Hello,

We are a young company that will lease serving robots to family restaurants. We need a robot waitress: a friendly full-height figure that carries one tray from kitchen to table. The first ten must be working in restaurants this season, and after that we expect to take 60 a year.

Staff load the tray and pick a table at the robot's back. The robot follows the 30 mm magnetic strip already stuck to our customers' floors, stops at the table, speaks, and leaves once the dish has been lifted. It carries 10 kg on a standard 400 x 300 mm tray. Guests sit at 750 mm tables and help themselves, so the tray must ride above the table top, with its rim no higher than 1 m.

Aisles are tight. It must pass a 600 mm gap and turn round in an aisle 1.1 m wide. Please keep it under 1.65 m tall, and under 65 kg so that two people can lift it into a van. Floors are level, but have joints and door strips up to 3 mm high. Loaded, it should travel at 0.25 m/s or more, and run five hours between charges.

Children will stand in its way and people will touch the tray. It must notice both and stop. A stop button must halt it within 200 mm, even if the electronics have failed. Soup gets spilled and floors are mopped daily.

We can spend about 3,500 euros a robot on parts and outside work, and no more than 8,000 euros on tooling before the first ten. Our own technician will change batteries, fuses and boards on site.

Regards,
Operations, robot leasing

## Design

**Turning in a 1.1 m aisle**

As drawn, the tray leads the robot and sets its turning circle. Two driven wheels under the middle of the figure turn it on the spot. The tray's front edge then lies 448 mm ahead of the axle, and its rounded corners sweep a circle of 954 mm. With the driven axle at the back, where the rear castors now stand 193 mm behind, the same tray would sweep about 1,320 mm. So the axle stays in the middle, with a pair of castors at each end.

Six wheels on a stiff chassis don't all touch a real floor, so the drive axle is sprung, with 8 mm of travel each way. Two separately sprung wheels would let a tall figure sway. A steel beam therefore ties both motor brackets into one axle that only rises and falls on four 12 mm rods. Each spring has 3 mm wire and 16 coils, gives 5.6 N/mm and is squeezed by 10 mm. That is 224 N together, and with the axle's own weight the drive wheels press on the floor with 290 N.

I estimate the robot at 54 kg, but use 58 kg for wheel loads. With 10 kg on the tray the weight is 667 N, centred 41 mm ahead of the axle, and the front castors carry about 277 N. A 65 mm castor needs 0.462 of its load to climb 3 mm from rest: 128 N. The motors peak at 5.5 N m each, so 2 x 5.5 / 0.0625 = 176 N. Dry tyres at a friction of 0.6 grip with 174 N.

The motors turn at 3,000 rpm through 50:1, so a 125 mm wheel makes 60 rpm, or 0.39 m/s. I cruise at 0.3. A gentle start at 0.28 m/s² needs 68 x 0.28 = 19 N, and rolling drag perhaps 13 N more: about 1 N m a wheel against 2.9 rated. The wheel shaft runs in two 6201 bearings in its own aluminium block, so the gearhead carries torque and not the robot's weight.

**Holding a tray out in front**

Moving arms would look livelier. But guests lift the dishes off themselves, and shoulder motors would have to hold 98 N x 0.323 m = 32 N m all evening. Rigid arms save motors, brakes and money.

Shells of 3 mm plastic would sag under that load, so a steel frame inside carries it. The tray stands on an aluminium carrier, bolted through four posts to a steel tang in each hand. Each tang is welded into a bent 25 x 2 tube, which hangs from a shoulder bar on a 30 x 30 x 2 mast.

My abuse case is somebody leaning on the middle of the tray's front edge with 300 N:

- Arm tube at the shoulder: 150 N x 473 mm / 770 mm³ = 92 MPa.
- Mast across the torso screws' holes: 300 x 473 / 1,350 = 105 MPa.
- Tang across its rear screw hole: 150 x 178 / 137 = 195 MPa.

Arm tube and mast are S235 steel. The tang is the tightest, because it has to fit inside the arm tube, and a lean over one corner loads it harder still, so it is S500MC.

**Five hours, and weight kept low**

Five hours at 60 W is 300 Wh. Two 12 V, 22 Ah lead-acid blocks hold 528 Wh. Lithium would be lighter, but the 65 kg limit leaves room for lead, lead is cheaper, and 12.6 kg low down steadies the figure. The blocks stand over the motors, 80 mm behind the axle, to balance the tray. The figure ends at 1,500 mm, since more height would only raise the centre of mass.

**Skins for 60 a year**

Injection moulds for a skirt this size would use up the tooling money many times over. The large shells are vacuum formed in ABS over routed tools. That asks for halves that draw off their tool, so skirt and torso split at the sides with 1.4 degrees of draft. Sculpted or small pieces, such as hands, nose, forearms and sensor holders, are printed in ABS, and the torso's two ribs in PETG. Printing needs no tool, and forming only a one-sided one.

The frame is laser-cut and bent sheet, sawn or bent tube, and turned posts. Gear motors, castors, batteries, tray, sensors, relays and touch screen are bought.

**Noticing people**

Two ultrasonic sensors in the base look for legs, and three under the tray look for bodies. The tray itself is the touch edge. It rests on four load buttons, which also tell when a dish has gone. Touched from ahead, it slides back 4 mm and opens a switch on the way. Those switches and the stop button feed the coils of two relays, whose contacts lie in series. If either relay drops, it cuts both drives and lays 33 ohm across each motor, so the robot brakes without its controller.

**Wiring, building and opening it**

The main board, both driver boards and the relays sit on the middle deck. One loom climbs the mast, and everything on the torso's back is wired on the bench to a single socket. Motor leads have slack for the suspension.

Assembly runs upwards: castors, axle, springs and battery cradle on the chassis plate, then decks, boards and mast. Base cover and skirt are joined on the bench, lowered over the mast and held by six screws from below. Shoulder bar, torso, arms, tray carrier and head follow, then the batteries; door, hatch, tray and scarf come last.

A rear hatch and a battery door open the back up to the top deck. Each battery lifts over a low lip and slides straight out. Fuses and main boards are reached from the same side. A gear motor is a workshop job: skirt, cradle and wheel come off first.

**Check against the request**

- 600 mm gap: met as drawn, 512 mm over the elbows; the soft edge asked for below leaves it open.
- Turn in 1.1 m: 954 mm as drawn. The longer base and the soft edge asked for below bring the nose to 346 + 50 + 120 = 516 mm ahead of the axle, and the circle to about 1,032 mm: to be tried.
- Height under 1.65 m: met, 1,500 mm.
- Mass under 65 kg: met by estimate, at 54 kg or the 58 kg used for wheel loads, which leaves under 7 kg for the changes below; to be weighed.
- Tray height: met, floor at 843 mm over 750 mm tables and rim at 879 mm, under 1 m.
- 10 kg payload: met in arm and mast, at 49 x 323 / 770 = 21 and 98 x 323 / 1,350 = 23 MPa against 235; the carrier is to be load tested.
- 0.25 m/s: met, 0.3 m/s cruise.
- Five hours: met on capacity, 528 Wh x 0.85 at this rate x 0.8 for age = 359 against 300; to be tested with aged batteries.
- 3 mm joints: missed on a wet floor. At a friction of 0.4 the tyres grip with only 116 N, so from rest it would stick. Once the base is longer, the springs must be squeezed by 13 mm, not 10: 0.4 x (290 + 3 x 22.4) = 143 N. On a dry floor there is enough force; to be tested.
- Stop within 200 mm: I estimate 120 mm from cruise. From top speed, at which failed electronics may drive it, that becomes 120 x 0.39 / 0.3 = 156 mm if the resistors do all the braking, and up to 120 x (0.39 / 0.3)² = 203 mm the more of it is friction; to be tested from both.
- Noticing people: missed for a light push on a full tray, and for any touch at the tray's sides, the nose or the base; what the sonars notice is to be tested. The tray's switches feel a touch from ahead, not from the side. A full tray must slide first, which at a friction of 0.2 takes 0.2 x 108 = 22 N; how it feels a lighter touch has to be worked out. Base and nose have no touch edge and rely on the sonars and on the motors' current. The tray needs such switches at its sides too, and nose and base a soft edge, as deep as the run-on of 120 mm, that trips the same relays. It has to be worked out how a loaded tray can slide sideways and settle in the middle again, and how so deep an edge leaves the sonars and a 600 mm gap free.
- Spills and mopping: to be tested. A ring rises inside the torso's lower edge, and the wheel bearings are sealed.
- Following the strip: to be tested. A magnetic sensor in the nose rides 26 mm above it.
- Choosing a table, stopping there, speaking and leaving: not shown. Screen, card reader, speaker and load buttons are drawn; the software has to be written, and the tables need cards on the floor.
- Service on site: met for the batteries and for the fuses on blocks and rail. The driver boards and the main board, with its own 2 A fuse, lie beyond the relays, up to about 370 mm in from the hatch, so changing them is to be tried. So is the face board, for which both halves of the head come off.
- Cost and tooling: not costed. Rigid arms, lead-acid blocks, and formed and printed skins serve them, but quotes have to be held against 3,500 and 8,000 euros.
- Ten this season, then 60 a year: not shown; lead times and printing hours have to be worked out.

Some weak spots remain. Loaded, the rear castors start to lift at about 40 N m forward, a push of only 36 N at the shoulder. The springs then unload and right it more strongly as it leans. Squeezed by 13 mm, they leave the castors only 310 N, and the 40 falls to 310 x 0.179 - 27 = 28 N m, which the hardest stop reaches. So that setting must wait for the longer base asked for below, which makes it 310 x 0.229 - 27 = 44. Pushed backward, the empty robot then lifts its front castors at 212 x 0.171 - 2 = 34 N m instead of 46. At the axle's lower stop the springs give only 45 N, or 5 x 22.4 = 112 N at the new setting, so grip is poor over a deep hollow. With a full tray the robot misses my abuse case. A 300 N lean on top of the load lifts the rear castors and can tip the robot: upright, 81 N m about the front castors stand against 92, but at a tilt of 2.6 degrees, where the drive wheels leave the floor too, it is about 92 against 80. The front castors must stand 50 mm further forward, on a longer base: 80 + 667 x 0.05 = 113 N m then hold against 92 - 300 x 0.05 = 77. Cover, nose, track sensor and the skirt's foot have to be laid out anew around them. Under such a lean I would expect a carrier of 3 mm sheet to begin to yield at its front posts, so it is 4.8 mm thick, at (3.04 / 4.76)² = 41% of the stress. Over a front corner's load button, one arm takes 262 N of the lean, and a tang of S235 would yield: 262 x 132 / 137 = 252 MPa. With the rim rests asked for below, a lean on the rim's corner makes it 290 x 165 / 137 = 349 MPa, so the tangs are S500MC steel, which yields at 500. The tray only rests on its buttons, so an empty one tips when its front rim is pressed down with about 21 N. A child could pull soup down that way, which is a miss: the carrier needs rests just under the rim, round each corner and on under the straight edges. The rear corners lie over the forearms, so it has to be worked out what holds the rests there, and how they leave the tray its 4 mm to slide. The motor drivers' chips may reach about 130 C, to be measured on the first board; if that is beyond their rating, they need a heat sink. There is no holding brake, so ramps are excluded.

The model below still lacks these changes:

- Before release: castors, rim rests, tray switches, soft edge.
- On the first robot: spring setting.

design.py (build123d, millimetres) builds the pieces and their assembly, and ends with product, the parts list, where each made piece names the folder of its shop programs. Its other words: bodies: what moves as one, the first standing still; joins: how the copies of a body hold; joints: a tree, each at 0 in the pose drawn; holds_by: the pair that keeps a setting, or hand, or load; stops: copies that meet at the end of a range; couples: gears, screws, belts and cables; rolls: how it runs on the floor; springs: their two ends; cables: drawn only; order: each copy with the way it comes from, and how far; show: about six seconds of the product at work; along: threaded on before the wire is fixed; carries: the load of its use; yearly: how many are made in a year; spec: the ratings, loads, sizes and flows of such a product; drives: what moves each axis; tools: tool points with their payload; unit: two parts of one bought reducer or screw. Part 1 of 4:

FILE: design.py
"""Restaurant waitress robot: a rigid figure with one tray on a two-wheel base that follows a magnetic strip. It faces -y; its left is +x."""

import math
from functools import cache

from build123d import *


# ---------------------------------------------------------------- stock
MEDIUM, DECK, PLATE, THICK, BAR = 2.28, 3.04, 4.76, 6.35, 7.94  # sheet and plate gauges
WALL = 3
BOND, SEAM = 0.2, 0.15  # glue line between shells, and the gap between two halves
EDGE_BREAK = 0.3  # on the cut edges of chassis plate and tray carrier, on both faces
PAINT_T = 0.1  # primer and paint
DRAFT = 1.4  # degrees, of each half shell from its parting
MID, PARTING = 25, 15  # y of mast and shoulder bar, and of the seam of skirt and torso
CLEAR = {3: 3.4, 4: 4.5, 5: 5.5, 6: 6.6, 8: 9, 10: 11}  # ISO 273 clearance holes
INSERT_L = {4: 8, 6: 10}  # heat-set inserts
SIDES = (1, -1)  # left, right

# ---------------------------------------------------------------- base cover and nose
BASE_HALF, BASE_LONG, BASE_Y = 247, 269, -4  # half axes and centre of the oval
BASE_LOW, BASE_TOP, BASE_EDGE = 25, 150, 7
BASE_TAPER = 3.5  # draft of the wall
WELL_D = 410  # opening in cover and hem ring, through which the decks pass
GATE_HALF = 86  # gap at the back of cover, hem ring and overskirt, through which the batteries slide out
DOOR_HALF, DOOR_SCREW_X, DOOR_SCREW_Z = 109, 98, (76, 122)
PORT_X, PORT_Z, PORT_HOLE = 82, 122, 22
REAR_PORT_X, REAR_PORT_HOLE = 130, 25
PORT_D, PORT_NOSE, PORT_L = 18, 1.5, 35  # M18 barrels
HOLDER_D, HOLDER_BACK, HOLDER_T, HOLDER_R = 36, 21, 4, 215  # the holders aim the sensors along the track; radius of their glued face
CHARGE_X, CHARGE_Z, CHARGE_D = 130, 86, 16  # GX16 socket at the back
NOSE_HALF, NOSE_TIP, NOSE_TOP, NOSE_ROUND, NOSE_EDGE = 60, -346, 112, 50, 16
NOSE_SCREW_X, NOSE_SCREW_Z = 49, (58, 88)
NOSE_CABLE_X, NOSE_CABLE_Z, NOSE_CABLE_D = -20, 97, 12
COVER_LOOM, COVER_LOOM_Z = [(150, -170), (211, -108), (224, -50), (224, 50), (196, 118)], 139.5  # the sensors' leads under the cover's top
TRACK_SIZE, TRACK_Y, TRACK_Z, TRACK_PITCH = (96, 22, 16), -300, 26, 70  # sensor 26 over a strip 30 wide

# ---------------------------------------------------------------- chassis
# The robot's 58 kg lie 3 behind the axle and 355 high. However the castors trail, none lifts at the far end under 46 N m backward (empty) or 40 N m
# forward (loaded), and no drive wheel under 66 N m sideways; the hardest stop asks 30. Past that, the springs right it more strongly as it leans.
# Loaded and from rest, the front castors need 128 N for a lip of 3; the drives give 176, and dry tyres 174. A start needs a friction of 0.11.
CHASSIS_Z, CHASSIS_INSET = 26.4, 7
FLOOR = CHASSIS_Z + THICK
CASTOR_X, CASTOR_Y = 57, 197  # a pair at each end, astride the strip, as far from the base's middle as they can swivel inside the cover
CASTOR_H, CASTOR_D, CASTOR_W, CASTOR_TRAIL, CASTOR_STEM, CASTOR_STEM_L, CASTOR_WELL = 85, 65, 22, 22, 10, 20, 118
CASTOR_HEAD, CASTOR_CUP, CASTOR_T, CASTOR_KING, CASTOR_HUB, CASTOR_PIN = 40, 5, 2.5, 12, 26, 8
BRIDGE_HALF, BRIDGE_TIP, BRIDGE_LEG, BRIDGE_END, BRIDGE_R = 80, 22, 62, 118, 8  # tip, leg and foot's end are measured from the swivels
BRIDGE_SCREWS = [(x, y) for x in (-66, 0, 66) for y in (86, 108)]
BATTERY, POLE, POLE_D, POLE_H = (181, 77, 167), (72, 26), 12, 8  # 12 V 22 Ah block and its terminals
BATTERY_X, BATTERY_Y = BATTERY[1] / 2, 80  # both blocks stand over the motors, where the robot is about as steady backward empty as forward loaded
BOOT_BORE = 11.5  # the rubber boot is stretched over its pole
BLOCK_FUSE, BLOCK_FUSE_X = (32, 12, 14), 46  # on the lid, beside the plus pole
CRADLE_HALF, CRADLE_WALL, CRADLE_SIDE_Y, CRADLE_LIP, CRADLE_LIP_HALF, CRADLE_R = 79, 90, (60, 113), 13, 70, 2.5
CRADLE_POST_L, CRADLE_POST_X, CRADLE_POST_Y, CRADLE_EAR = 81, 91, (48, 125), 9  # on four posts, clear of motors and rear castors
CRADLE_Z = FLOOR + CRADLE_POST_L
STRAP_W, STRAP_T, STRAP_Y, STRAP_SLOT_Z = 25, 1.4, sum(CRADLE_SIDE_Y) / 2, 74  # webbing
END_PAD = (60, 2, 25)  # foam in front of each block, squeezed by a third
POST_AF, POST_L, UPPER_POST_L, POST_X, POST_Y, POST_TAP = 16, 285, 175, 105, 88, 18
DECK_D, GROMMET_D = 390, 30
MIDDLE_Z = FLOOR + POST_L
MIDDLE_TOP = MIDDLE_Z + DECK
TOP_Z = MIDDLE_TOP + UPPER_POST_L
TOP_HALF, TOP_LONG, TOP_LIP = 122, 141, 28
GROMMET_X, GROMMET_Y, TOP_GROMMET = 45, -21, (80, -45)
COVER_POSTS = [(s * x, y) for x, y in ((132, -190), (197, -103), (166, 158)) for s in SIDES]  # clear of wheels, castors and sensors
COVER_POST_AF, COVER_POST_L, COVER_POST_TAP = 12, BASE_TOP - WALL - FLOOR, 15
READER_AT, READER_D, READER_WELL = (-135, -136), 30, 46  # M30 read head, for cards that lie between the tracks of castor and wheel
READER_PLATE, READER_PITCH = (100, 44, 6), 74

# ---------------------------------------------------------------- wheel drive; z runs outward from the gearhead's face, y is up
WHEEL_D, WHEEL_W, TRACK = 125, 32, 388
AXLE_Z, GEARHEAD_X = WHEEL_D / 2, 126  # 32 between the encoders, so that each gear motor draws out of its coupling
WHEEL_AT = TRACK / 2 - GEARHEAD_X
GEARHEAD, GEARHEAD_L, GEARHEAD_OFF, GEARHEAD_PCD, GEARHEAD_BOSS = 60, 38, 10, 70, 24  # 60 square flange, four M5 on a 70 circle
MOTOR_L, ENCODER_D, ENCODER_L, RATIO = 62, 40, 10, 50
STUB_D, STUB_L, STUB_FLAT = 10, 22, 4.5  # the gearhead's shaft
BEARING_BORE, BEARING_D, BEARING_W, BEARING_AT = 12, 32, 10, (40, 58)  # 6201-2RS
CLIP_AT, CLIP_GROOVE, CLIP_SLOT = BEARING_AT[1] + BEARING_W, 33.7, 1.3  # DIN 472
BLOCK_D, BLOCK_FROM, BLOCK_TO, BLOCK_PILOT, BLOCK_PCD, BLOCK_TAP, BLOCK_ACCESS, BLOCK_SINK = 48, 2, 72, 28, 40, 13, 7, 9
COUPLING_D, COUPLING_FROM, COUPLING_L, SET_SCREW_AT = 22, 8, 28, (15, 29)
SHAFT_FROM, SHAFT_STEP, SHAFT_TO, SHAFT_COLLAR, SHAFT_TAP, SHAFT_FLAT_L = 22.5, 37, 95.5, 16, 13, 8
SLIP, TIGHT = 0.02, 0.005  # off a shaft's diameter, and on it for a k5 bearing seat
KEY, KEY_L, KEY_AT, KEY_SEAT, KEY_WAY = 4, 16, 85, 2.5, 1.8  # DIN 6885 A
SPACER_D, SPACER_BORE, HUB_FROM, HUB_TO, HUB_BOSS, RIM_D, DISH_D, HUB_HOLE, HUB_PCD = 17, 12.2, 74, 96, 30, 105, 93, 16, 62
TRAVEL, ROD_D, ROD_PLAY, ROD_HEAD, ROD_Y, ROD_AT, ROD_TAP = 8, 12, 0.15, 16, 52, 25, 13
ROD_PILOT, ROD_PILOT_L, ROD_WASHER = 8, (5, 2.5), (5.3, 15, 2)  # in reamed holes of chassis plate and middle deck
ROD_X = GEARHEAD_X + ROD_AT
BUSH_D, BUSH_L, BUSH_FLANGE, BUSH_T, BUSH_TIGHT = 18, 8, 24, 3, 0.04  # pressed in on a mandrel, which sizes the bore to 12 H7
STOP_D, STOP_T = 17, 2  # rubber washers that end the travel
BRACKET_HALF, BRACKET_EAR, BRACKET_TONGUE, BRACKET_CHIN, BRACKET_OUT, BRACKET_R = 68, 36, 31, 26, 42, 5
BRACKET_LOW, BRACKET_TOP = FLOOR + STOP_T + TRAVEL + BUSH_T, 150  # heights over the floor
# A beam ties both brackets into one axle that only rises and falls, so that the drive wheels steady the figure sideways over their whole track.
BEAM_H, BEAM_Z, BEAM_FLANGE, BEAM_SCREW_Y, BEAM_PITCH = 76, 98, 35, -42, 60  # its screws go in from outside, past the rods
BEAM_SKIM = 0.5  # milled off both its ends, so that the bushes match the rods
SPRING_Z = BRACKET_TOP + BUSH_T
ROD_SHOULDER = SPRING_Z + TRAVEL + STOP_T
SPRING_D, SPRING_WIRE, SPRING_COILS, SPRING_FREE, SPRING_L = 24, 3, 16, 140, 130  # 5.6 N/mm, 56 N each: with the axle's own weight the wheels bear 290 N
SPRING_TOP = SPRING_Z + SPRING_L
ROD_PITCH, ROD_THREAD_L, ROD_NUT = 1.5, 42, (24, 8)  # M16 x 1.5 for two thin nuts, which set and lock the wheels' load

# ---------------------------------------------------------------- electrics
PCB, BOARD_R, STANDOFF, PCB_INSET = 1.6, 3, 10, 5
MAIN_SIZE, MAIN_Y = (140, 90), -85
MAIN_SOCKETS = {  # x, y on the board
    "supply": (-54, 37), "first relay": (-41.5, 37), "second relay": (-27, 37), "right encoder": (-12.5, 37), "sense": (0, 37), "left encoder": (12.5, 37),
    "stop": (30, 37), "tray": (48, 37),
    "right drive": (-58, 22), "screen": (-58, 8), "right rear": (-58, -6), "reader": (-58, -20), "left drive": (58, 22), "face": (58, 8), "left rear": (58, -6),
    "voice": (58, -20),
    "right sonar": (-45, -37), "track": (25, -37), "left sonar": (45, -37)}
DRIVER_SIZE, DRIVER_X = (76, 56), 112
DRIVER_SOCKETS = {"supply": (21, 21), "motor": (-10, 16), "signal": (0, -20)}
FACE_SIZE, FACE_Z, FACE_HOLES, FACE_SOCKET = (140, 96), 1373, [(s * 62, y) for s in SIDES for y in (-9, 31)], (52, -22)
EYE_X, EYE_Z, EYE_R, MOUTH_Z = 38, 1400, 12, 1336
RAIL_Y, RAIL_L, RAIL_PITCH = 105, 188, 174  # top-hat rail 35 x 7.5, EN 60715
MODULE_L, MODULE_H, MODULE_TERMINAL = 86, 50, 32  # modular housings, DIN 43880
MODULES = {  # x, width
    "Minus terminals": (-79.5, 24), "Converter": (-49.5, 35), "Relay": (-18, 27), "Plus terminals": (32.5, 18), "Breaker": (51, 18), "Fuse holder": (69.5, 18),
    "Charge terminal": (85, 12)}
SECOND_RELAY = 27.5  # from the first
RESISTOR_AT, RESISTOR_PITCH, RESISTOR_LUG = (112, 50), (18.3, 19.8), 22  # 25 W aluminium housing
BATTERY_SOCKET_Y, XT_BODY, XT_PITCH, XT_TIGHT = 172, (16, 8.5), 25, 0.04  # XT60 panel sockets
BASE_SOCKET, BASE_SOCKET_D = (118, 128), 20  # GX20, for the leads of each side of the base cover
MAST_SOCKET, MAST_SOCKET_D = (0, 112), 28  # WS28, for the loom of the figure
BACK_SOCKET, BACK_SOCKET_D = (16, 70, 917), 20  # GX20, for all that the torso's back carries
BACK_FOOT, BACK_FOOT_Z, BACK_HOLDER_D, BACK_HOLDER_T, BACK_HOLDER_R = (44, 20), 920, 31, 4, 5  # its holder, bonded under the speaker
BACK_LOOM_D, BACK_LOOP_X, BACK_LOOP_Z = 9, -80, 1040  # a loop in its loom lets the shell come 200 off
SOCKET_BACK, PLUG_END, SOCKET_PLAY = 8.5, 46, 0.4  # from the panel's back to the solder cups, and to the plug's cable clamp
TRAY_SOCKET_X, TRAY_SOCKET_Z, TRAY_SOCKET_D = 75, 862, 10  # sealed M8 connector, IEC 61076-2-104, behind the tray
VOICE_SIZE, VOICE_Y, VOICE_PITCH = (70, 45, 18), -90, 82
SCREEN, SCREEN_BODY, SCREEN_HOLE, SCREEN_Z, SCREEN_PITCH = (186, 118, 8), (166, 100, 22), (167, 101, 6.5), 1062, (176, 108)  # 7 inch
BUTTON_X, BUTTON_Z, BUTTON_D, BUTTON_HOLE = 50, 958, 22, 22.4  # 22 mm panel holes, IEC 60947-5-1
SPEAKER, SPEAKER_PITCH, GRILLE_D, GRILLE_PITCH = 52, 42, 4, 8

# ---------------------------------------------------------------- skirt and torso
# rows: z, half width, front y, back y, fullness in front and behind (2 is an ellipse), depth of the cleft; the first and last lie beyond the trimmed edges
SKIRT = [
    (130, 236, -260, 254, 2, 2, 0),
    (175, 234, -258, 252, 2, 2, 0),
    (275, 225, -250, 241, 2.05, 2, 0),
    (405, 210, -246, 226, 2.15, 2.05, 0),
    (535, 194, -237, 210, 2.25, 2.1, 0),
    (660, 170, -217, 190, 2.35, 2.15, 0),
    (730, 147, -196, 171, 2.4, 2.2, 0),
    (790, 122, -166, 132, 2.6, 2.3, 0),
    (830, 112, -144, 96, 2.8, 2.4, 0),
    (855, 109, -134, 80, 2.8, 2.4, 0)]
TORSO = [
    (808, 113, -145, 94, 2.8, 2.4, 0),
    (875, 111, -143, 94, 2.9, 2.4, 0),
    (915, 114, -147, 99, 2.9, 2.5, 0),
    (950, 120, -154, 108, 2.9, 2.8, 0),
    (985, 127, -166, 114, 2.9, 2.8, 2),
    (1025, 135, -189, 117, 2.9, 2.8, 7),
    (1062, 141, -200, 117, 2.9, 2.8, 10),
    (1102, 143, -189, 116, 2.9, 2.8, 7),
    (1140, 142, -155, 111, 2.8, 2.8, 1),
    (1172, 136, -112, 102, 2.7, 2.7, 0),
    (1188, 116, -83, 89, 2.5, 2.5, 0),
    (1197, 76, -58, 71, 2.3, 2.3, 0),
    (1205, 51, -41, 59, 2.3, 2.1, 0),
    (1226, 42, -30, 52, 2.3, 2, 0)]
CLEFT_W = 32
HEM_Z, WAIST_Z, NECK_Z = 153, 830, 1205
HEM_T, HEM_INSERT, APRON_LOW, HIP_LOW = 10, 7, 185, 630  # hem ring, and where the white halves end under the overskirt
OVER = BOND + WALL  # the overskirt stands this much proud of the skirt
OVER_TOP, OVER_LOW = 732, 212
OVER_EDGE = [(95, OVER_TOP), (22, 692), (-32, 622), (-36, 520), (-46, 400), (-66, 302), (-140, OVER_LOW)]  # y, z of its front edge
ARCH_FOOT, ARCH_HEAD, ARCH_TOP, ARCH_R, ARCH_END, CORNER_R = 124, 102, 274, 40, 150, 10
HATCH_HALF, HATCH_TOP, HATCH_R, HATCH_SCREW, HATCH_SCREW_Z, BOSS_D, BOSS_H = 112, 545, 15, 13, (180, 350, 520), 16, 10
STRIP_HALF, STRIP_T, SPINE, SPINE_T, STRIP_Z = 15, 3, 4, 7, ((280, 560), (635, 814))  # strips that back the skirt's side seams
WAIST_RING_Z, UPSTAND_Z, UPSTAND_IN = (816, WAIST_Z), (825, 848), 1.5  # a ring ties the skirt's top, and rises inside the torso to keep spills out
BACK_Y, WAIST_GAP = 97, 2  # flat of the back for screen and buttons; the torso hangs on the mast, clear of the skirt
RIB_Z, RIB_INNER, RIB_H, RIB_DEEP, RIB_BACK, RIB_SCREW_Y, RIB_PITCH, RIB_ACCESS = (884, 1038), (88, 112), 30, 18, 54, 42, 15, 11
LIP_Z, LIP_LAP, LIP_NECK, TOP_SCREW_Z = ((852, 960), (962, NECK_Z)), 12, 72, 1152  # lips of the ribs behind the torso's seams; a screw behind each shoulder

# ---------------------------------------------------------------- frame of the figure
MAST, TUBE_WALL, MAST_R, FOOT, FOOT_PITCH = 30, 2, 3, 120, 90
MAST_Z = TOP_Z + DECK + BAR
LOOM_X, LOOM_STEP, TIE_Z, TIE_W = 19, 5, (660, 780, 902), 4.8  # the loom lies along both sides of the mast
SHOULDER_X, SHOULDER_Z = 200, 1115
YOKE_Z = SHOULDER_Z - MAST / 2 - BAR
YOKE_PLATE, YOKE_PITCH, BAR_HALF, VENT_D = (70, 70), (50, 52), 175, 14  # the welded tubes vent through their end plates
FLANGE_D, FLANGE_PCD, DOWEL, DOWEL_PLAY, TONGUE_X, TONGUE_W = 66, 50, 4, 0.1, 150, 50  # four M6 on a 50 circle
CORE_D, CORE_R, CORE_KNEE_Y, CORE_SLOPE, CORE_END = 25, 62.5, -204, 14, -248
TANG_W, TANG_Y, TANG_PLAY = 19, (-214, -335), 0.3  # its play in the hand leaves room for the powder coat
TANG_WELD_D, TANG_WELD_Y = 7, (-222, -240)  # holes for two plug welds on each side of the arm core
NECK_PLATE_Z, NECK_CAP, NECK_PITCH = 1345, (56, 32), (44, 18)

# ---------------------------------------------------------------- arms and tray
CAP_R, CAP_IN, CAP_Y, CAP_EDGE, BEZEL_W, LID_CROWN = 55, 145, (-24, 82), 10, 6, 6
CAP_SCREW_X, CAP_SCREW_Z, CAP_ACCESS, CAP_HOLE = (154, 167), 1110, 8, 78
LUG, LUG_X, LUG_BACK, BEZEL_PLAY = (12, 12, 14), 160, 8, 0.15  # a screw from below holds bezel and lid on the shoulder
ELBOW, WRIST = (216, 30, 860), (SHOULDER_X, -218, 810)
ARM_D, ARM_TOP = (73, 76, 74), 1089  # at the shoulder, the middle and the elbow
ELBOW_R, FOREARM_D, MITRE, MITRE_Z, MITRE_LAP = 40, (78, 74, 62), 25, 22, 7
WRIST_R, WRIST_BACK, WRIST_BORE = 28.5, 5, 52
PALM = [(-4, 0, 25, 25), (-24, 0, 27, 21), (-46, -2, 30, 18), (-68, -3, 31, 15), (-88, -3, 27, 9)]  # y from the wrist, x of the middle, half width, half height
FINGER_R, FINGERS, KNUCKLE_Y = 10.5, [(-25, -122), (-10.5, -134), (4, -138), (18.5, -131)], -70  # x, and y of the tip
THUMB_R, THUMB = 10, [(16, -26, 0), (32, -70, 6)]
TANG_Z = WRIST[2] - math.sqrt((CORE_D / 2 - TUBE_WALL) ** 2 - (TANG_W / 2) ** 2)
CARRIER_POST_D, CARRIER_POST_H, CARRIER_POST_EDGE, CARRIER_POST_Y = 20, 20, 0.5, (-270, -324)  # the carrier is bolted solid to the tangs
CARRIER_Z = TANG_Z + BAR + CARRIER_POST_H
TRAY, TRAY_Y, TRAY_FLOOR, TRAY_R, TRAY_RIM, TRAY_T = (400, 300, 36), -298, (350, 250), 30, 10, 0.8
CARRIER, CARRIER_T, CARRIER_WINDOW, CARRIER_R = (330, 236), PLATE, (250, 60), 5  # thick enough for a lean on the tray's front edge
CARRIER_EAR, CARRIER_EAR_ROOT = (12, 16), 18  # how far the ears reach past their screws in x and y, and the radius at their roots
FENCE_W, FENCE_H, FENCE_X, FENCE_Y, FENCE_GAP = 30, 20, 125, -375, 8  # six tabs that keep the tray in place
BACKSTOP_GAP, BACKSTOP_H = 15, 31  # the rear tabs: a tray that is touched from ahead slides 4 back against them
CONTACT_D, CONTACT_L, CONTACT_HEAD, CONTACT_Z = 10, 18, (13, 2), 20  # a switch in each, which the tray opens on its way
PLUNGER_D, PLUNGER_L, PLUNGER_TRAVEL = 5, 4.5, 3.5
CORNER_SONAR, CORNER_SONAR_AT, CORNER_SONAR_TAB, CORNER_SONAR_PITCH = (24, 20, 19), (150, -404), 14, 14  # under the carrier's front corners
LOAD_PITCH, LOAD_D, LOAD_H = (300, 208), 20, 5  # the tray stands on a load button under each corner
AMPLIFIER, AMPLIFIER_Y, AMPLIFIER_PITCH = (44, 24, 10), -345, 54
STIRRUP_W, STIRRUP_Y, STIRRUP_DROP, STIRRUP_LIP, LOOKOUT_Y = 166, -386, 22, 36, -406  # the bar under the tray, and the white sensor on it

# ---------------------------------------------------------------- head and scarf
HEAD_R, HEAD_Y, HEAD_Z, CHIN = 134, 10, 1366, 125
VISOR_HALF, VISOR_UP, VISOR_DOWN, VISOR_AT = 123, 70, 90, 15
VISOR_T, VISOR_BACK, VISOR_LAP = 2, 30, 10
EAR_D, EAR_T, EAR_X = 66, 5, 130
EAR_NECK, EAR_NOTCH, EAR_ROOT, EAR_SCREW_X, EAR_PITCH = (36, 28), (44, 44), 100, 108, 14
NAPE, NAPE_W, NAPE_PITCH, FACE_Y, NECK_R = 130, 40, (22, 16), -60, 2.5  # flat at the back of the head; the face board's tab
COLLAR_D, COLLAR_FOOT = 92, 112
COLLAR_BORE, COLLAR_SPIGOT = 84, 78
SCARF_BANDS = [  # x, y, z, half width, half thickness, from the nape to the knot
    [(-14, 64, 1222, 15, 9), (34, 58, 1222, 16, 10), (60, 16, 1219, 21, 14), (61, -36, 1211, 26, 14), (30, -90, 1196, 18, 10), (-16, -117, 1179, 10, 8)],
    [(14, 65, 1221, 13, 8), (-32, 56, 1222, 14, 8), (-55, 14, 1218, 15, 9), (-56, -36, 1208, 16, 10), (-46, -85, 1196, 13, 9), (-24, -115, 1178, 9, 7)]]
SCARF_TAILS = [  # from the knot to the tip
    [(-26, -121, 1175, 7, 5), (-48, -145, 1156, 19, 7), (-60, -174, 1128, 25, 7), (-66, -191, 1098, 16, 5), (-68, -200, 1070, 4, 2.5)],
    [(-12, -122, 1175, 7, 5), (10, -147, 1156, 19, 7), (24, -175, 1130, 25, 7), (32, -190, 1105, 21, 5), (34, -197, 1084, 9, 3)]]
KNOT, KNOT_SIZE = (-20, -123, 1181), (21, 14, 15)

UP = (Align.CENTER, Align.CENTER, Align.MIN)
DOWN = (Align.CENTER, Align.CENTER, Align.MAX)
CUT, KEEP = Mode.SUBTRACT, Mode.INTERSECT
FAR = 2000


# ================================================================ construction helpers
def at(origin, z=(0, 0, 1), x=None):
    """The place with that origin whose z axis points along z."""
    return Location(Plane(origin=origin, x_dir=x, z_dir=z))


def grid(pitch, x=0, y=0):
    """The four corners of a hole pattern."""
    a, b = pitch if isinstance(pitch, tuple) else (pitch, pitch)
    return [(x + i * a / 2, y + j * b / 2) for i in SIDES for j in SIDES]


def circle(d, angles):
    return [(d / 2 * math.cos(math.radians(a)), d / 2 * math.sin(math.radians(a))) for a in angles]


def slab(x=(-FAR, FAR), y=(-FAR, FAR), z=(-FAR, FAR)):
    """All that lies between these bounds."""
    return Solid.make_box(*(abs(b - a) for a, b in (x, y, z)), Plane((min(x), min(y), min(z))))


def pin(place, d, start, end):
    """A cylinder along the z axis of a place."""
    return Solid.make_cylinder(d / 2, end - start, Plane((0, 0, start))).moved(place)


def ball(centre, r):
    return Solid.make_sphere(r).moved(Location(centre))


def turned(steps):
    """A body of revolution about z through (diameter, z) corners."""
    with BuildPart() as body:
        with BuildSketch(Plane.XZ):
            Polygon(*[(d / 2, z) for d, z in steps], align=None)
        revolve(axis=Axis.Z)
    return body.part


def bent(points, thickness, radius):
    """The section of sheet with square bends, whose middle runs through the points; radius is the inner one."""
    corners = [Vector(p) for p in points]
    ways = [(b - a).normalized() for a, b in zip(corners, corners[1:])]
    sides = [Vector(-way.Y, way.X) * thickness / 2 for way in ways]
    shifts = [sides[0], *(a + b for a, b in zip(sides, sides[1:])), sides[-1]]
    with BuildSketch() as strip:
        with BuildLine():
            faces = [FilletPolyline(*[p + shift * s for p, shift in zip(corners, shifts)],
                                    radius=[radius + thickness * (s * a.cross(b).Z < 0) for a, b in zip(ways, ways[1:])]) for s in SIDES]
            for end in (0, 1):
                Line(*[face @ end for face in faces])
        make_face()
    return strip.sketch


def seat(solid, origin, way):
    """The place where a ray from inside leaves a solid, with z along the outward normal."""
    point, normal = max(solid.find_intersection_points(Axis(origin, way)), key=lambda hit: hit[0].dot(Vector(way)))
    return at(point, normal)


def smooth(rows, count):
    """Rows at even steps, on curves that pass through the given ones and never overshoot them."""
    steps = [math.hypot(b[0] - a[0], max(abs(v - u) for u, v in zip(a[1:4], b[1:4]))) for a, b in zip(rows, rows[1:])]
    rates = [[(v - u) / h for u, v in zip(a, b)] for a, b, h in zip(rows, rows[1:], steps)]
    slopes = [rates[0], *([2 * p * q / (p + q) if p * q > 0 else 0 for p, q in zip(a, b)] for a, b in zip(rates, rates[1:])), rates[-1]]
    out = []
    for i in range(count):
        s, k = i * sum(steps) / (count - 1), 0
        while k < len(steps) - 1 and s > steps[k]:
            s, k = s - steps[k], k + 1
        t, h = s / steps[k], steps[k]
        out.append([(1 + 2 * t) * (1 - t) ** 2 * a + t * (1 - t) ** 2 * h * p + t * t * (3 - 2 * t) * b + t * t * (t - 1) * h * q
                    for a, b, p, q in zip(rows[k], rows[k + 1], slopes[k], slopes[k + 1])])
    return out


def rim(row, lean, side, spans=16):
    """Points along the front (side -1) or back (1) half of a row's outline."""
    z, half, front, back, n_front, n_back, cleft = row
    n, depth = (n_back, back - PARTING) if side > 0 else (n_front, PARTING - front)
    points = []
    for k in range(spans + 1):
        c, s = math.cos(k * math.pi / spans), math.sin(k * math.pi / spans) * (0 < k < spans)
        r = (abs(c) ** n + s**n) ** (-1 / n)
        x = side * (half - lean * depth * r * s) * r * c
        points.append(Vector(x, PARTING + side * depth * r * s + (side < 0) * s * cleft * math.exp(-((x / CLEFT_W) ** 2)), z))
    return points, depth * math.pi / spans


def sections(rows, count=26):
    """Each section's row with the lean of its flanks, which gives the draft."""
    rows = smooth(rows, count)
    near = [(rows[max(k - 1, 0)], rows[min(k + 1, count - 1)]) for k in range(count)]
    return [(row, math.tan(math.radians(DRAFT)) * min(math.hypot(1, (b[1] - a[1]) / (b[0] - a[0])), 4)) for row, (a, b) in zip(rows, near)]


@cache
def hull(name, side, by=0, past=0):
    """The front (side -1) or back (1) half of the skirt's or torso's body, grown by a wall, and run on past the parting."""
    rims = [(*rim(row, lean, side), lean) for row, lean in sections({"skirt": SKIRT, "torso": TORSO}[name])]
    wires = []
    for k, (points, step, lean) in enumerate(rims):
        below, above, last = rims[max(k - 1, 0)][0], rims[min(k + 1, len(rims) - 1)][0], len(points) - 1
        start, end = Vector(-side * lean, side, 0), Vector(-side * lean, -side, 0)
        grown = []
        for i, p in enumerate(points):
            along = start if i == 0 else end if i == last else points[i + 1] - points[i - 1]
            normal = along.cross(above[i] - below[i]).normalized()
            out = Vector(normal.X, normal.Y * (0 < i < last), normal.Z * (0 < k < len(rims) - 1))
            grown.append(p + out * (by / out.dot(normal)))
        curve = Edge.make_spline(grown, [start * step, end * step], parameters=list(range(last + 1)), scale=False)
        corners = [grown[-1], grown[-1] + end * past, grown[0] - start * past, grown[0]] if past else [grown[-1], grown[0]]
        wires.append(Wire([curve, *(Edge.make_line(a, b) for a, b in zip(corners, corners[1:]))]))
    return Solid.make_loft(wires)


def lining(side, outside, thickness, within):
    """A wall that follows one half of the skirt's body, within a box."""
    return (hull("skirt", side, outside, 2 * SPINE) & within) - hull("skirt", side, outside - thickness, 2 * SPINE)


def backing(within, deeper=0, spine=STRIP_T):
    """A wall behind both halves of the skirt. Behind the seam it steps back as a spine, which leaves a groove for the glue."""
    face = -WALL - BOND - deeper
    halves = [lining(side, face, STRIP_T, within & slab(y=(PARTING + side, side * FAR))) for side in SIDES]
    return [*halves, lining(-1, face - 1, spine, within & slab(y=(PARTING - SPINE, PARTING + SPINE)))]


# ================================================================ standard parts
@cache
def cap_screw(d, length):  # ISO 4762
    head, key = {3: (5.5, 2.5), 4: (7, 3), 5: (8.5, 4), 6: (10, 5), 8: (13, 6)}[d]
    with BuildPart() as screw:
        add(turned([(0, -length), (0.8 * d, -length), (d, 0.1 * d - length), (d, 0), (head, 0), (head, 0.9 * d), (head - 0.2 * d, d), (0, d)]))
        with BuildSketch(Plane.XY.offset(d)):
            RegularPolygon(key / 2, 6, major_radius=False)
        extrude(amount=-0.55 * d, mode=CUT)
    return screw.part


@cache
def button_screw(d, length):  # ISO 7380
    head, key = {3: (5.7, 2), 4: (7.6, 2.5), 5: (9.5, 3), 6: (10.5, 4), 8: (14, 5)}[d]
    with BuildPart() as screw:
        add(turned([(0, -length), (0.8 * d, -length), (d, 0.1 * d - length), (d, 0), (head, 0), (head, 0.08 * d), (0.86 * head, 0.3 * d), (0.5 * head, 0.55 * d),
                    (0, 0.55 * d)]))
        with BuildSketch(Plane.XY.offset(0.55 * d)):
            RegularPolygon(key / 2, 6, major_radius=False)
        extrude(amount=-0.35 * d, mode=CUT)
    return screw.part


def countersunk_screw(d, length):  # ISO 10642
    with BuildPart() as screw:
        add(turned([(0, -length), (0.8 * d, -length), (d, 0.1 * d - length), (d, -0.62 * d), (2.24 * d, 0), (0, 0)]))
        with BuildSketch():
            RegularPolygon(0.31 * d, 6, major_radius=False)
        extrude(amount=-0.4 * d, mode=CUT)
    return screw.part


def set_screw(d, length, socket=True):  # ISO 4026, or a stud without the socket
    with BuildPart() as screw:
        add(turned([(0, -length), (0.8 * d, -length), (d, 0.1 * d - length), (d, 0), (0, 0)]))
        if socket:
            with BuildSketch():
                RegularPolygon(d / 4, 6, major_radius=False)
            extrude(amount=-0.45 * d, mode=CUT)
    return screw.part


@cache
def nut(d, flats, height):
    with BuildPart() as body:
        with BuildSketch():
            RegularPolygon(flats / 2, 6, major_radius=False)
            Circle(d / 2, mode=CUT)
        extrude(amount=height)
    return body.part


@cache
def ring(bore, outside, height, start=0):
    return turned([(bore, start), (outside, start), (outside, start + height), (bore, start + height)])


def insert(d):
    return ring(d, d + 1, INSERT_L[d], -INSERT_L[d])


def insert_hole(place, d):
    return pin(place, d + 1, -INSERT_L[d] - 2, 3)


CLINCH = {4: (5.4, 7.9, 2)}  # shank, body and height of self-clinching nuts


def clinch_nut(d):
    shank, body, height = CLINCH[d]
    return turned([(d, -0.9), (shank, -0.9), (shank, 0), (body, 0), (body, height), (d, height)])


def lock_nut(d):  # ISO 10511
    flats, height, collar = {3: (5.5, 2.4, 1.6), 4: (7, 3.2, 1.8)}[d]
    with BuildPart() as body:
        add([nut(d, flats, height), ring(d, 0.9 * flats, collar, height)])
    return body.part


def make_dowel():  # ISO 2338
    return turned([(0, 0), (DOWEL - 0.8, 0), (DOWEL, 0.4), (DOWEL, 11.6), (DOWEL - 0.8, 12), (0, 12)])


def make_standoff():
    with BuildPart() as standoff:
        with BuildSketch():
            RegularPolygon(2.75, 6, major_radius=False)
        extrude(amount=STANDOFF)
        Cylinder(1.5, 6, align=DOWN)
        with Locations((0, 0, STANDOFF)):
            Hole(1.5, 6)
    return standoff.part


def grommet(hole, wall):
    bore, lip = hole - 6, hole + 5
    return turned([(bore, 2), (lip, 2), (lip, 0), (hole, 0), (hole, -wall), (lip, -wall), (lip, -wall - 2), (bore, -wall - 2)])


# ================================================================ chassis
POSTS = grid((2 * POST_X, 2 * POST_Y))
RODS = grid((2 * ROD_X, 2 * ROD_Y))
BRIDGES = {end: Location((0, BASE_Y + s * CASTOR_Y, FLOOR), 90 + s * 90) for end, s in (("front", -1), ("rear", 1))}  # y points to the base's middle
CORNERS = {f"{end} {hand}": (s * CASTOR_X, place.position.Y) for end, place in BRIDGES.items() for s, hand in zip(SIDES, ("left", "right"))}
BRIDGE_HOLES = [tuple((place * Pos(x, y)).position)[:2] for place in BRIDGES.values() for x, y in BRIDGE_SCREWS]
CRADLE_HOLES = [(s * CRADLE_POST_X, y) for y in CRADLE_POST_Y for s in SIDES]
MIDDLE_GROMMETS = [(s * GROMMET_X, GROMMET_Y) for s in SIDES]
READER = Pos(*READER_AT, FLOOR)
READER_HOLES = [(READER_AT[0] + s * READER_PITCH / 2, READER_AT[1]) for s in SIDES]
DRIVERS = [Pos(s * DRIVER_X, 0, MIDDLE_TOP + STANDOFF) for s in SIDES]
MAIN = Pos(0, MAIN_Y, MIDDLE_TOP + STANDOFF)
RAIL_HOLES = [(s * RAIL_PITCH / 2, RAIL_Y) for s in SIDES]
VOICE_HOLES = [(s * VOICE_PITCH / 2, VOICE_Y) for s in SIDES]
RESISTORS = [(s * RESISTOR_AT[0], RESISTOR_AT[1]) for s in SIDES]
RESISTOR_HOLES = [p for x, y in RESISTORS for p in grid(RESISTOR_PITCH, x, y)[::3]]
BATTERY_SOCKETS = [(s * BATTERY_X, BATTERY_SOCKET_Y) for s in SIDES]
XT_HOLES = [(x + s * XT_PITCH / 2, y) for x, y in BATTERY_SOCKETS for s in SIDES]
BASE_SOCKETS = [(s * BASE_SOCKET[0], BASE_SOCKET[1]) for s in SIDES]


def board_holes(size, x=0, y=0):
    return grid((size[0] - 2 * PCB_INSET, size[1] - 2 * PCB_INSET), x, y)


BOARD_HOLES = board_holes(MAIN_SIZE, 0, MAIN_Y) + [p for s in SIDES for p in board_holes(DRIVER_SIZE, s * DRIVER_X)]


def make_chassis_plate():
    with BuildPart() as plate:
        with BuildSketch() as flat:
            with Locations((0, BASE_Y)):
                Ellipse(BASE_HALF - CHASSIS_INSET, BASE_LONG - CHASSIS_INSET)
            for s in SIDES:  # wells for wheel and bearing block, open to the side so that the wheel pulls off
                with Locations((s * (TRACK / 2 + WHEEL_W), 0)):
                    Rectangle(3 * WHEEL_W + 12, WHEEL_D + 4, mode=CUT)
                with Locations((s * (GEARHEAD_X + WHEEL_AT / 2 - 6), 0)):
                    Rectangle(WHEEL_AT, 2 * BRACKET_TONGUE + 6, mode=CUT)
            for s in SIDES:  # the wells in which the castors swivel are open to the rim
                with Locations((0, BASE_Y + s * (CASTOR_Y + CASTOR_WELL / 2))):
                    RectangleRounded(2 * CASTOR_X + CASTOR_WELL, 2 * CASTOR_WELL, CASTOR_WELL / 2 - 1, mode=CUT)
            fillet([corner for corner in flat.vertices() if abs(corner.Y) > CASTOR_Y + CASTOR_TRAIL - 10 or abs(corner.Y) < WHEEL_D], 3)
            for places, d in (([READER_AT], READER_WELL), (POSTS, CLEAR[8]), (RODS, ROD_PILOT), (COVER_POSTS + CRADLE_HOLES, CLEAR[6]), (BRIDGE_HOLES, 6),
                              (READER_HOLES, 5)):
                with Locations(*places):
                    Circle(d / 2, mode=CUT)
        extrude(amount=THICK)
    return plate.part


def make_castor_bridge():
    """It stands on the chassis plate and reaches out over a pair of castors."""
    low, high = THICK / 2, CASTOR_H - FLOOR + THICK / 2
    with BuildPart() as bridge:
        with BuildSketch(Plane.YZ):
            add(bent([(-BRIDGE_TIP, high), (BRIDGE_LEG, high), (BRIDGE_LEG, low), (BRIDGE_END, low)], THICK, BRIDGE_R))
        extrude(amount=BRIDGE_HALF, both=True)
        corners = bridge.edges().filter_by(Axis.Z).group_by(Axis.Y)
        fillet(corners[0] + corners[-1], 10)
        with GridLocations(2 * CASTOR_X, 0, 2, 1):
            Hole(CLEAR[CASTOR_STEM] / 2)
        with Locations(*BRIDGE_SCREWS):
            Hole(CLEAR[6] / 2)
    return bridge.part


CASTOR_AXLE = at((CASTOR_TRAIL, 0, CASTOR_D / 2 - CASTOR_H), (0, 1, 0))


def make_castor_plate():
    """The fixed race, with the stem above it and the king pin below."""
    with BuildPart() as head:
        Cylinder(CASTOR_HEAD / 2, CASTOR_CUP, align=DOWN)
        fillet(head.edges().sort_by(Axis.Z)[-1], CASTOR_CUP / 2)
        Cylinder(CASTOR_KING / 2, CASTOR_CUP + CASTOR_T + 2.4, align=DOWN)
        with Locations((0, 0, -CASTOR_CUP - CASTOR_T - 0.4)):  # riveted under the fork
            Cylinder(CASTOR_KING / 2 + 2.5, 2, align=DOWN)
        Cylinder(CASTOR_STEM / 2, CASTOR_STEM_L, align=UP)
        chamfer(head.edges().sort_by(Axis.Z)[-1], 1)
    return head.part


def make_castor_fork():
    top = -CASTOR_CUP - 0.2
    with BuildPart() as fork:
        with BuildSketch(Plane.XY.offset(top)):
            Circle(CASTOR_HEAD / 2)
            Rectangle(CASTOR_HEAD * 0.7, CASTOR_HUB + 2 * CASTOR_T)
            Circle(CASTOR_KING / 2 + 0.1, mode=CUT)
        extrude(amount=-CASTOR_T)
        for s in SIDES:
            with BuildSketch(Plane.XZ.offset(s * (CASTOR_HUB + CASTOR_T) / 2)):
                with Locations((0, top - CASTOR_T / 2)):
                    Rectangle(CASTOR_HEAD * 0.7, CASTOR_T)
                with Locations((CASTOR_TRAIL, CASTOR_D / 2 - CASTOR_H)):
                    Circle(CASTOR_PIN * 1.3)
                make_hull()
            extrude(amount=CASTOR_T / 2, both=True)
        with Locations(CASTOR_AXLE):  # the axle and its heads
            Cylinder(CASTOR_PIN * 0.85, CASTOR_HUB + 2 * CASTOR_T + CASTOR_PIN * 0.8)
            Cylinder(CASTOR_PIN * 0.85, CASTOR_HUB, mode=CUT)
            Cylinder(CASTOR_PIN / 2, CASTOR_HUB)
    return fork.part


def make_castor_wheel():
    with BuildPart() as wheel:
        with Locations(CASTOR_AXLE):
            Cylinder(CASTOR_D / 2, CASTOR_W)
            fillet(wheel.edges().filter_by(GeomType.CIRCLE), CASTOR_W * 0.2)
            Cylinder(CASTOR_D * 0.37, CASTOR_W, mode=CUT)
            Cylinder(CASTOR_D * 0.37, CASTOR_W / 2)  # web
            Cylinder(CASTOR_PIN * 1.15, CASTOR_HUB - 0.4)
            Cylinder(CASTOR_PIN / 2 + 0.1, CASTOR_HUB, mode=CUT)
    return wheel.part


CRADLE_FRONT, CRADLE_BACK = BATTERY_Y - BATTERY[0] / 2 - END_PAD[1], BATTERY_Y + BATTERY[0] / 2


def make_battery_cradle():
    """A floor with walls in front and at both sides, and a low lip behind, over which the blocks are lifted."""
    t, side, flat = MEDIUM / 2, CRADLE_HALF + MEDIUM / 2, CRADLE_HALF - CRADLE_R - 2
    front, back = CRADLE_FRONT + CRADLE_R + 2, CRADLE_BACK - CRADLE_R - 2
    with BuildPart() as cradle:
        with BuildSketch(Plane.XZ.offset(-CRADLE_SIDE_Y[1])):
            add(bent([(-side, CRADLE_WALL), (-side, t), (side, t), (side, CRADLE_WALL)], MEDIUM, CRADLE_R))
        extrude(amount=CRADLE_SIDE_Y[1] - CRADLE_SIDE_Y[0])
        for y, half, high in ((CRADLE_FRONT - t, flat - 2, CRADLE_WALL), (CRADLE_BACK + t, CRADLE_LIP_HALF, CRADLE_LIP)):
            with BuildSketch(Plane.YZ):
                add(bent([(BATTERY_Y, t), (y, t), (y, high)], MEDIUM, CRADLE_R))
            extrude(amount=half, both=True)
        with BuildSketch():
            with Locations((0, BATTERY_Y - END_PAD[1] / 2)):
                Rectangle(2 * flat, back - front)
            with Locations(*[(0, y) for y in CRADLE_POST_Y]):  # ears that lie on the posts
                RectangleRounded(2 * (CRADLE_POST_X + CRADLE_EAR), 2 * CRADLE_EAR, 4)
        extrude(amount=MEDIUM)
        with Locations((0, STRAP_Y, STRAP_SLOT_Z)):
            Box(FAR, STRAP_W + 3, 4, mode=CUT)
        with Locations(*CRADLE_HOLES):
            Hole(CLEAR[6] / 2)
    return cradle.part


def make_battery_strap():
    """It lies over both blocks; its ends pass the cradle's slots and close on themselves."""
    inner, outer, top = BATTERY_X + (BATTERY[1] + STRAP_T) / 2 + 0.1, CRADLE_HALF + MEDIUM + STRAP_T / 2 + 0.3, MEDIUM + BATTERY[2] + STRAP_T / 2
    half = [(outer, CRADLE_WALL + 40), (outer, STRAP_SLOT_Z + 1), (inner, STRAP_SLOT_Z + 1), (inner, top)]
    with BuildPart() as strap:
        with BuildSketch(Plane.XZ):
            add(bent([*[(-x, z) for x, z in half], *half[::-1]], STRAP_T, 0.5))
        extrude(amount=STRAP_W / 2, both=True)
        with Locations((0, 0, top)):  # plastic buckle
            Box(20, STRAP_W + 6, 6, align=UP)
    return strap.part


def make_battery():
    """Its plus pole is at +x."""
    with BuildPart() as battery:
        Box(*BATTERY, align=UP)
        fillet(battery.edges(), 3)
        with Locations(*[(s * POLE[0], POLE[1], BATTERY[2]) for s in SIDES]):
            Cylinder(POLE_D / 2, POLE_H, align=UP)
    return battery.part


def make_pole_boot():
    spout = at((0, 0, POLE_H / 2), (-1, 0, 0))
    with BuildPart() as boot:
        Cylinder(POLE_D / 2 + 3, POLE_H + 3, align=UP)
        fillet(boot.edges().group_by(Axis.Z)[-1], 2)
        add(pin(spout, 7, 0, 16))
        add([pin(Pos(), BOOT_BORE, 0, POLE_H), pin(spout, 4, 0, 16)], mode=CUT)
    return boot.part


def make_block_fuse():
    with BuildPart() as holder:
        Box(*BLOCK_FUSE, align=UP)
        fillet(holder.edges().group_by(Axis.Z)[-1], 2)
    return holder.part


def make_pad(size):
    with BuildPart() as pad:
        Box(*size, align=UP)
    return pad.part


def hexagon_post(flats, length, m, tap):
    with BuildPart() as post:
        with BuildSketch():
            RegularPolygon(flats / 2, 6, major_radius=False)
        extrude(amount=length)
        with Locations(at((0, 0, length)), at((0, 0, 0), (0, 0, -1))):
            Hole(m / 2, tap)
    return post.part


def make_deck_post():
    return hexagon_post(POST_AF, POST_L, 8, POST_TAP)


def make_upper_post():
    return hexagon_post(POST_AF, UPPER_POST_L, 8, POST_TAP)


def make_cradle_post():
    return hexagon_post(COVER_POST_AF, CRADLE_POST_L, 6, COVER_POST_TAP)


def make_cover_post():
    return hexagon_post(COVER_POST_AF, COVER_POST_L, 6, COVER_POST_TAP)

def make_middle_deck():
    with BuildPart() as deck:
        with BuildSketch():
            Circle(DECK_D / 2)
            for places, d in ((POSTS, CLEAR[8]), (RODS, ROD_PILOT), (MIDDLE_GROMMETS, GROMMET_D), (BOARD_HOLES + RESISTOR_HOLES + XT_HOLES, 3), (RAIL_HOLES, CLEAR[4]),
                              (BASE_SOCKETS, BASE_SOCKET_D + SOCKET_PLAY)):
                with Locations(*places):
                    Circle(d / 2, mode=CUT)
            with Locations(*BATTERY_SOCKETS):
                RectangleRounded(XT_BODY[0] + SOCKET_PLAY, XT_BODY[1] + SOCKET_PLAY, 1, mode=CUT)
        extrude(amount=DECK)
    return deck.part


def make_top_deck():
    edge, flat = TOP_HALF - DECK / 2, TOP_HALF - DECK - 4
    with BuildPart() as deck:
        with BuildSketch(Plane.XZ):  # both sides are turned down, against the mast's moment
            add(bent([(-edge, -TOP_LIP), (-edge, DECK / 2), (edge, DECK / 2), (edge, -TOP_LIP)], DECK, 4))
        extrude(amount=POST_Y - POST_AF, both=True)
        with BuildSketch():
            RectangleRounded(2 * flat, 2 * TOP_LONG, 10)
        extrude(amount=DECK)
        for places, d in ((POSTS + grid(FOOT_PITCH, 0, MID), CLEAR[8]), ([TOP_GROMMET], GROMMET_D), ([MAST_SOCKET], MAST_SOCKET_D + SOCKET_PLAY),
                          (VOICE_HOLES, 3)):
            with Locations(*places):
                Hole(d / 2)
    return deck.part


def make_reader_bracket():
    with BuildPart() as bracket:
        with BuildSketch():
            RectangleRounded(*READER_PLATE[:2], 10)
            Circle(READER_D / 2 + 0.25, mode=CUT)
            with GridLocations(READER_PITCH, 0, 2, 1):
                SlotCenterToCenter(6, CLEAR[5], mode=CUT)
        extrude(amount=READER_PLATE[2])
    return bracket.part


def make_card_reader():
    return turned([(0, -12), (READER_D, -12), (READER_D, -3), (38, -3), (38, 0), (READER_D, 0), (READER_D, 44), (12, 48), (12, 56), (0, 56)])


# ================================================================ wheel drive
GEARHEAD_HOLES = [(x, y + GEARHEAD_OFF) for x, y in circle(GEARHEAD_PCD, range(45, 360, 90))]
BLOCK_HOLES = circle(BLOCK_PCD, range(45, 360, 90))
BUSHES = [at((s * ROD_Y, y - AXLE_Z, ROD_AT), (0, way, 0)) for y, way in ((BRACKET_TOP, 1), (BRACKET_LOW, -1)) for s in SIDES]
BEAM_HOLES = grid((2 * BEAM_SCREW_Y, BEAM_PITCH), 0, BEAM_Z - AXLE_Z)  # on both sides, so that one bracket fits left and right
BEAM_SEATS = [at((s * GEARHEAD_X, BEAM_SCREW_Y, BEAM_Z + k * BEAM_PITCH / 2), (s, 0, 0)) for s in SIDES for k in SIDES]


def make_motor_bracket():
    low, high, web = BRACKET_LOW - AXLE_Z + PLATE / 2, BRACKET_TOP - AXLE_Z - PLATE / 2, PLATE / 2
    relief = low + web + BRACKET_R + 3
    with BuildPart() as bracket:
        with BuildSketch(Plane.YZ):
            add(bent([(low, BRACKET_OUT), (low, web), (high, web), (high, BRACKET_OUT)], PLATE, BRACKET_R))
        extrude(amount=BRACKET_HALF, both=True)
        add(slab(x=(-BRACKET_EAR, BRACKET_EAR), y=(-FAR, relief)), mode=CUT)  # the lower flange is two ears beside the block
        add(slab(x=(-BRACKET_TONGUE, BRACKET_TONGUE), y=(-BRACKET_CHIN, relief), z=(0, PLATE)))
        with Locations((0, 0, PLATE)):
            Hole(BLOCK_PILOT / 2 + 0.15, PLATE)
        with Locations(*[(x, y, PLATE) for x, y in GEARHEAD_HOLES]):
            Hole(CLEAR[5] / 2, PLATE)
        with Locations(*[at((x, y, 0), (0, 0, -1)) for x, y in BLOCK_HOLES]):
            CounterSinkHole(CLEAR[4] / 2, BLOCK_SINK / 2, PLATE, 90)
        with Locations(*BUSHES):
            Hole(BUSH_D / 2, PLATE)
        with Locations(*[(x, y, PLATE) for x, y in BEAM_HOLES]):
            Hole(CLEAR[6] / 2, PLATE)
    return bracket.part


def beam_as_bent():
    x, y = GEARHEAD_X + BEAM_SKIM - PLATE / 2, PLATE / 2 - BRACKET_HALF
    with BuildPart() as beam:
        with BuildSketch(Plane.XY.offset(BEAM_Z)):
            add(bent([(-x, BEAM_FLANGE - BRACKET_HALF), (-x, y), (x, y), (x, BEAM_FLANGE - BRACKET_HALF)], PLATE, BRACKET_R))
        extrude(amount=BEAM_H / 2, both=True)
        fillet(beam.edges().filter_by(Axis.X).group_by(Axis.Y)[-1], 4)
    return beam.part


def make_axle_beam():
    """It passes in front of the motors, and its flanges lie on the brackets' webs."""
    with BuildPart() as beam:
        add(beam_as_bent())
        add(slab(x=(-GEARHEAD_X, GEARHEAD_X)), mode=KEEP)
        with Locations(*BEAM_SEATS):
            Hole(6 / 2, PLATE)
    return beam.part


def make_bush():
    bore, outside, low = ROD_D, BUSH_D + BUSH_TIGHT, BUSH_T - BUSH_L
    return turned([(bore, low + 0.4), (bore + 0.8, low), (outside - 0.8, low), (outside, low + 0.4), (outside, 0), (BUSH_FLANGE, 0), (BUSH_FLANGE, BUSH_T),
                   (bore + 0.8, BUSH_T), (bore, BUSH_T - 0.4)])


ROD_ENDS = (-ROD_PILOT_L[0], POST_L + ROD_PILOT_L[1])
ROD_FOOT = [(ROD_PILOT - 0.8, ROD_ENDS[0]), (ROD_PILOT - SLIP, ROD_ENDS[0] + 0.4), (ROD_PILOT - SLIP, 0)]
ROD_GUIDE = [(ROD_D - 1, 0), (ROD_D - ROD_PLAY, 0.5), (ROD_D - ROD_PLAY, ROD_SHOULDER - FLOOR), (ROD_HEAD, ROD_SHOULDER - FLOOR)]
ROD_TOP = [(ROD_HEAD, POST_L - 1), (ROD_HEAD - 2, POST_L), (ROD_PILOT - SLIP, POST_L), (ROD_PILOT - SLIP, ROD_ENDS[1] - 0.4), (ROD_PILOT - 0.8, ROD_ENDS[1])]


def make_guide_rod():
    with BuildPart() as rod:
        add(turned([(0, ROD_ENDS[0]), *ROD_FOOT, *ROD_GUIDE, *ROD_TOP, (0, ROD_ENDS[1])]))
        with Locations(at((0, 0, ROD_ENDS[1])), at((0, 0, ROD_ENDS[0]), (0, 0, -1))):
            Hole(5 / 2, ROD_TAP)
    return rod.part


def make_stop_washer():
    with BuildPart() as washer:
        with BuildSketch():
            Circle(STOP_D / 2)
            Circle(ROD_D / 2, mode=CUT)
        extrude(amount=STOP_T)
    return washer.part


def make_suspension_spring():
    with BuildPart() as spring:
        Cylinder(SPRING_D / 2, SPRING_L, align=UP)
        Cylinder(SPRING_D / 2 - SPRING_WIRE, SPRING_L, align=UP, mode=CUT)
    return spring.part


BLOCK_OUTSIDE = [(BLOCK_PILOT - 1, BLOCK_FROM), (BLOCK_PILOT, BLOCK_FROM + 0.5), (BLOCK_PILOT, PLATE), (BLOCK_D, PLATE), (BLOCK_D, BLOCK_TO - 1),
                 (BLOCK_D - 2, BLOCK_TO)]
# The outer rings stand still, and slide into an H7 bore between its shoulder and the circlip.
BLOCK_BORE = [(BEARING_D + 1, BLOCK_TO), (BEARING_D, BLOCK_TO - 0.5), (BEARING_D, BEARING_AT[0]), (GEARHEAD_BOSS + 3, BEARING_AT[0]),
              (GEARHEAD_BOSS, BEARING_AT[0] - 1.5), (GEARHEAD_BOSS, BLOCK_FROM + 0.3), (GEARHEAD_BOSS + 0.6, BLOCK_FROM)]
BLOCK_SEATS = [at((x, y, PLATE), (0, 0, -1)) for x, y in BLOCK_HOLES]
BLOCK_PORTS = [at((0, -BLOCK_D / 2, z), (0, -1, 0)) for z in SET_SCREW_AT]


def make_bearing_block():
    with BuildPart() as block:
        add(turned(BLOCK_OUTSIDE + BLOCK_BORE))
        with Locations((0, 0, CLIP_AT)):
            Cylinder(CLIP_GROOVE / 2, CLIP_SLOT, align=UP, mode=CUT)
        with Locations(*BLOCK_SEATS):
            Hole(4 / 2, BLOCK_TAP)
        with Locations(*BLOCK_PORTS):  # the key reaches the coupling's set screws
            Hole(BLOCK_ACCESS / 2, BLOCK_D / 2)
    return block.part


def make_circlip():
    with BuildPart() as clip:
        with BuildSketch():
            Circle(CLIP_GROOVE / 2)
            with Locations((0, -0.6)):
                Circle(CLIP_GROOVE / 2 - 2.6, mode=CUT)
            with GridLocations(11.6, 0, 2, 1), Locations((0, -13)):
                Circle(2.5)
                Circle(1.25, mode=CUT)
            Rectangle(6.6, CLIP_GROOVE, align=(Align.CENTER, Align.MAX), mode=CUT)
        extrude(amount=1.2)
    return clip.part


SHAFT_INNER = [(STUB_D - 1, SHAFT_FROM), (STUB_D - SLIP, SHAFT_FROM + 0.5), (STUB_D - SLIP, SHAFT_STEP), (BEARING_BORE - 1, SHAFT_STEP),
               (BEARING_BORE + TIGHT, SHAFT_STEP + 0.5), (BEARING_BORE + TIGHT, BEARING_AT[0] + BEARING_W),
               (SHAFT_COLLAR, BEARING_AT[0] + BEARING_W)]
SHAFT_OUTER = [(SHAFT_COLLAR, BEARING_AT[1]), (BEARING_BORE + TIGHT, BEARING_AT[1]), (BEARING_BORE + TIGHT, CLIP_AT - 0.5), (BEARING_BORE - SLIP, CLIP_AT),
               (BEARING_BORE - SLIP, SHAFT_TO - 0.5), (BEARING_BORE - 1, SHAFT_TO)]
KEY_PLACE = at((0, BEARING_BORE / 2 - KEY_SEAT, KEY_AT), (0, 1, 0), (0, 0, 1))


def make_wheel_shaft():
    with BuildPart() as shaft:
        add(turned([(0, SHAFT_FROM), *SHAFT_INNER, *SHAFT_OUTER, (0, SHAFT_TO)]))
        add(slab(y=(-FAR, -STUB_FLAT), z=(SET_SCREW_AT[1] - SHAFT_FLAT_L / 2, SET_SCREW_AT[1] + SHAFT_FLAT_L / 2)), mode=CUT)
        with BuildSketch(Plane(KEY_PLACE)):
            SlotOverall(KEY_L, KEY)
        extrude(amount=KEY, mode=CUT)
        with Locations((0, 0, SHAFT_TO)):
            Hole(5 / 2, SHAFT_TAP)
    return shaft.part


def make_key():
    with BuildPart() as key:
        with BuildSketch():
            SlotOverall(KEY_L, KEY)
        extrude(amount=KEY)
    return key.part


COUPLING_SEATS = [at((0, -COUPLING_D / 2, z), (0, -1, 0)) for z in SET_SCREW_AT]


def make_coupling():
    with BuildPart() as coupling:
        with Locations((0, 0, COUPLING_FROM)):
            Cylinder(COUPLING_D / 2, COUPLING_L, align=UP)
            Hole(STUB_D / 2)
        chamfer(coupling.edges().filter_by(GeomType.CIRCLE), 0.5)
        with Locations(*COUPLING_SEATS):
            Hole(5 / 2, COUPLING_D / 2)
    return coupling.part


def make_hub_spacer():
    with BuildPart() as spacer:
        with Locations((0, 0, CLIP_AT)):
            Cylinder(SPACER_D / 2, HUB_FROM - CLIP_AT, align=UP)
            Hole(SPACER_BORE / 2)
    return spacer.part


RIM_FROM, RIM_TO = WHEEL_AT - WHEEL_W / 2, WHEEL_AT + WHEEL_W / 2
HUB_OUTSIDE = [(RIM_D - 2, RIM_FROM), (RIM_D, RIM_FROM + 1), (RIM_D, RIM_TO - 1), (RIM_D - 2, RIM_TO), (HUB_BOSS + 4, RIM_TO), (HUB_BOSS, RIM_TO + 2),
               (HUB_BOSS, HUB_TO - 1), (HUB_BOSS - 2, HUB_TO)]
HUB_INSIDE = [(BEARING_BORE, HUB_TO), (BEARING_BORE, HUB_FROM + 0.3), (BEARING_BORE + 0.6, HUB_FROM), (DISH_D - 4, HUB_FROM), (DISH_D, HUB_FROM - 2),
              (DISH_D, RIM_FROM)]
HUB_HOLES = circle(HUB_PCD, range(0, 360, 60))
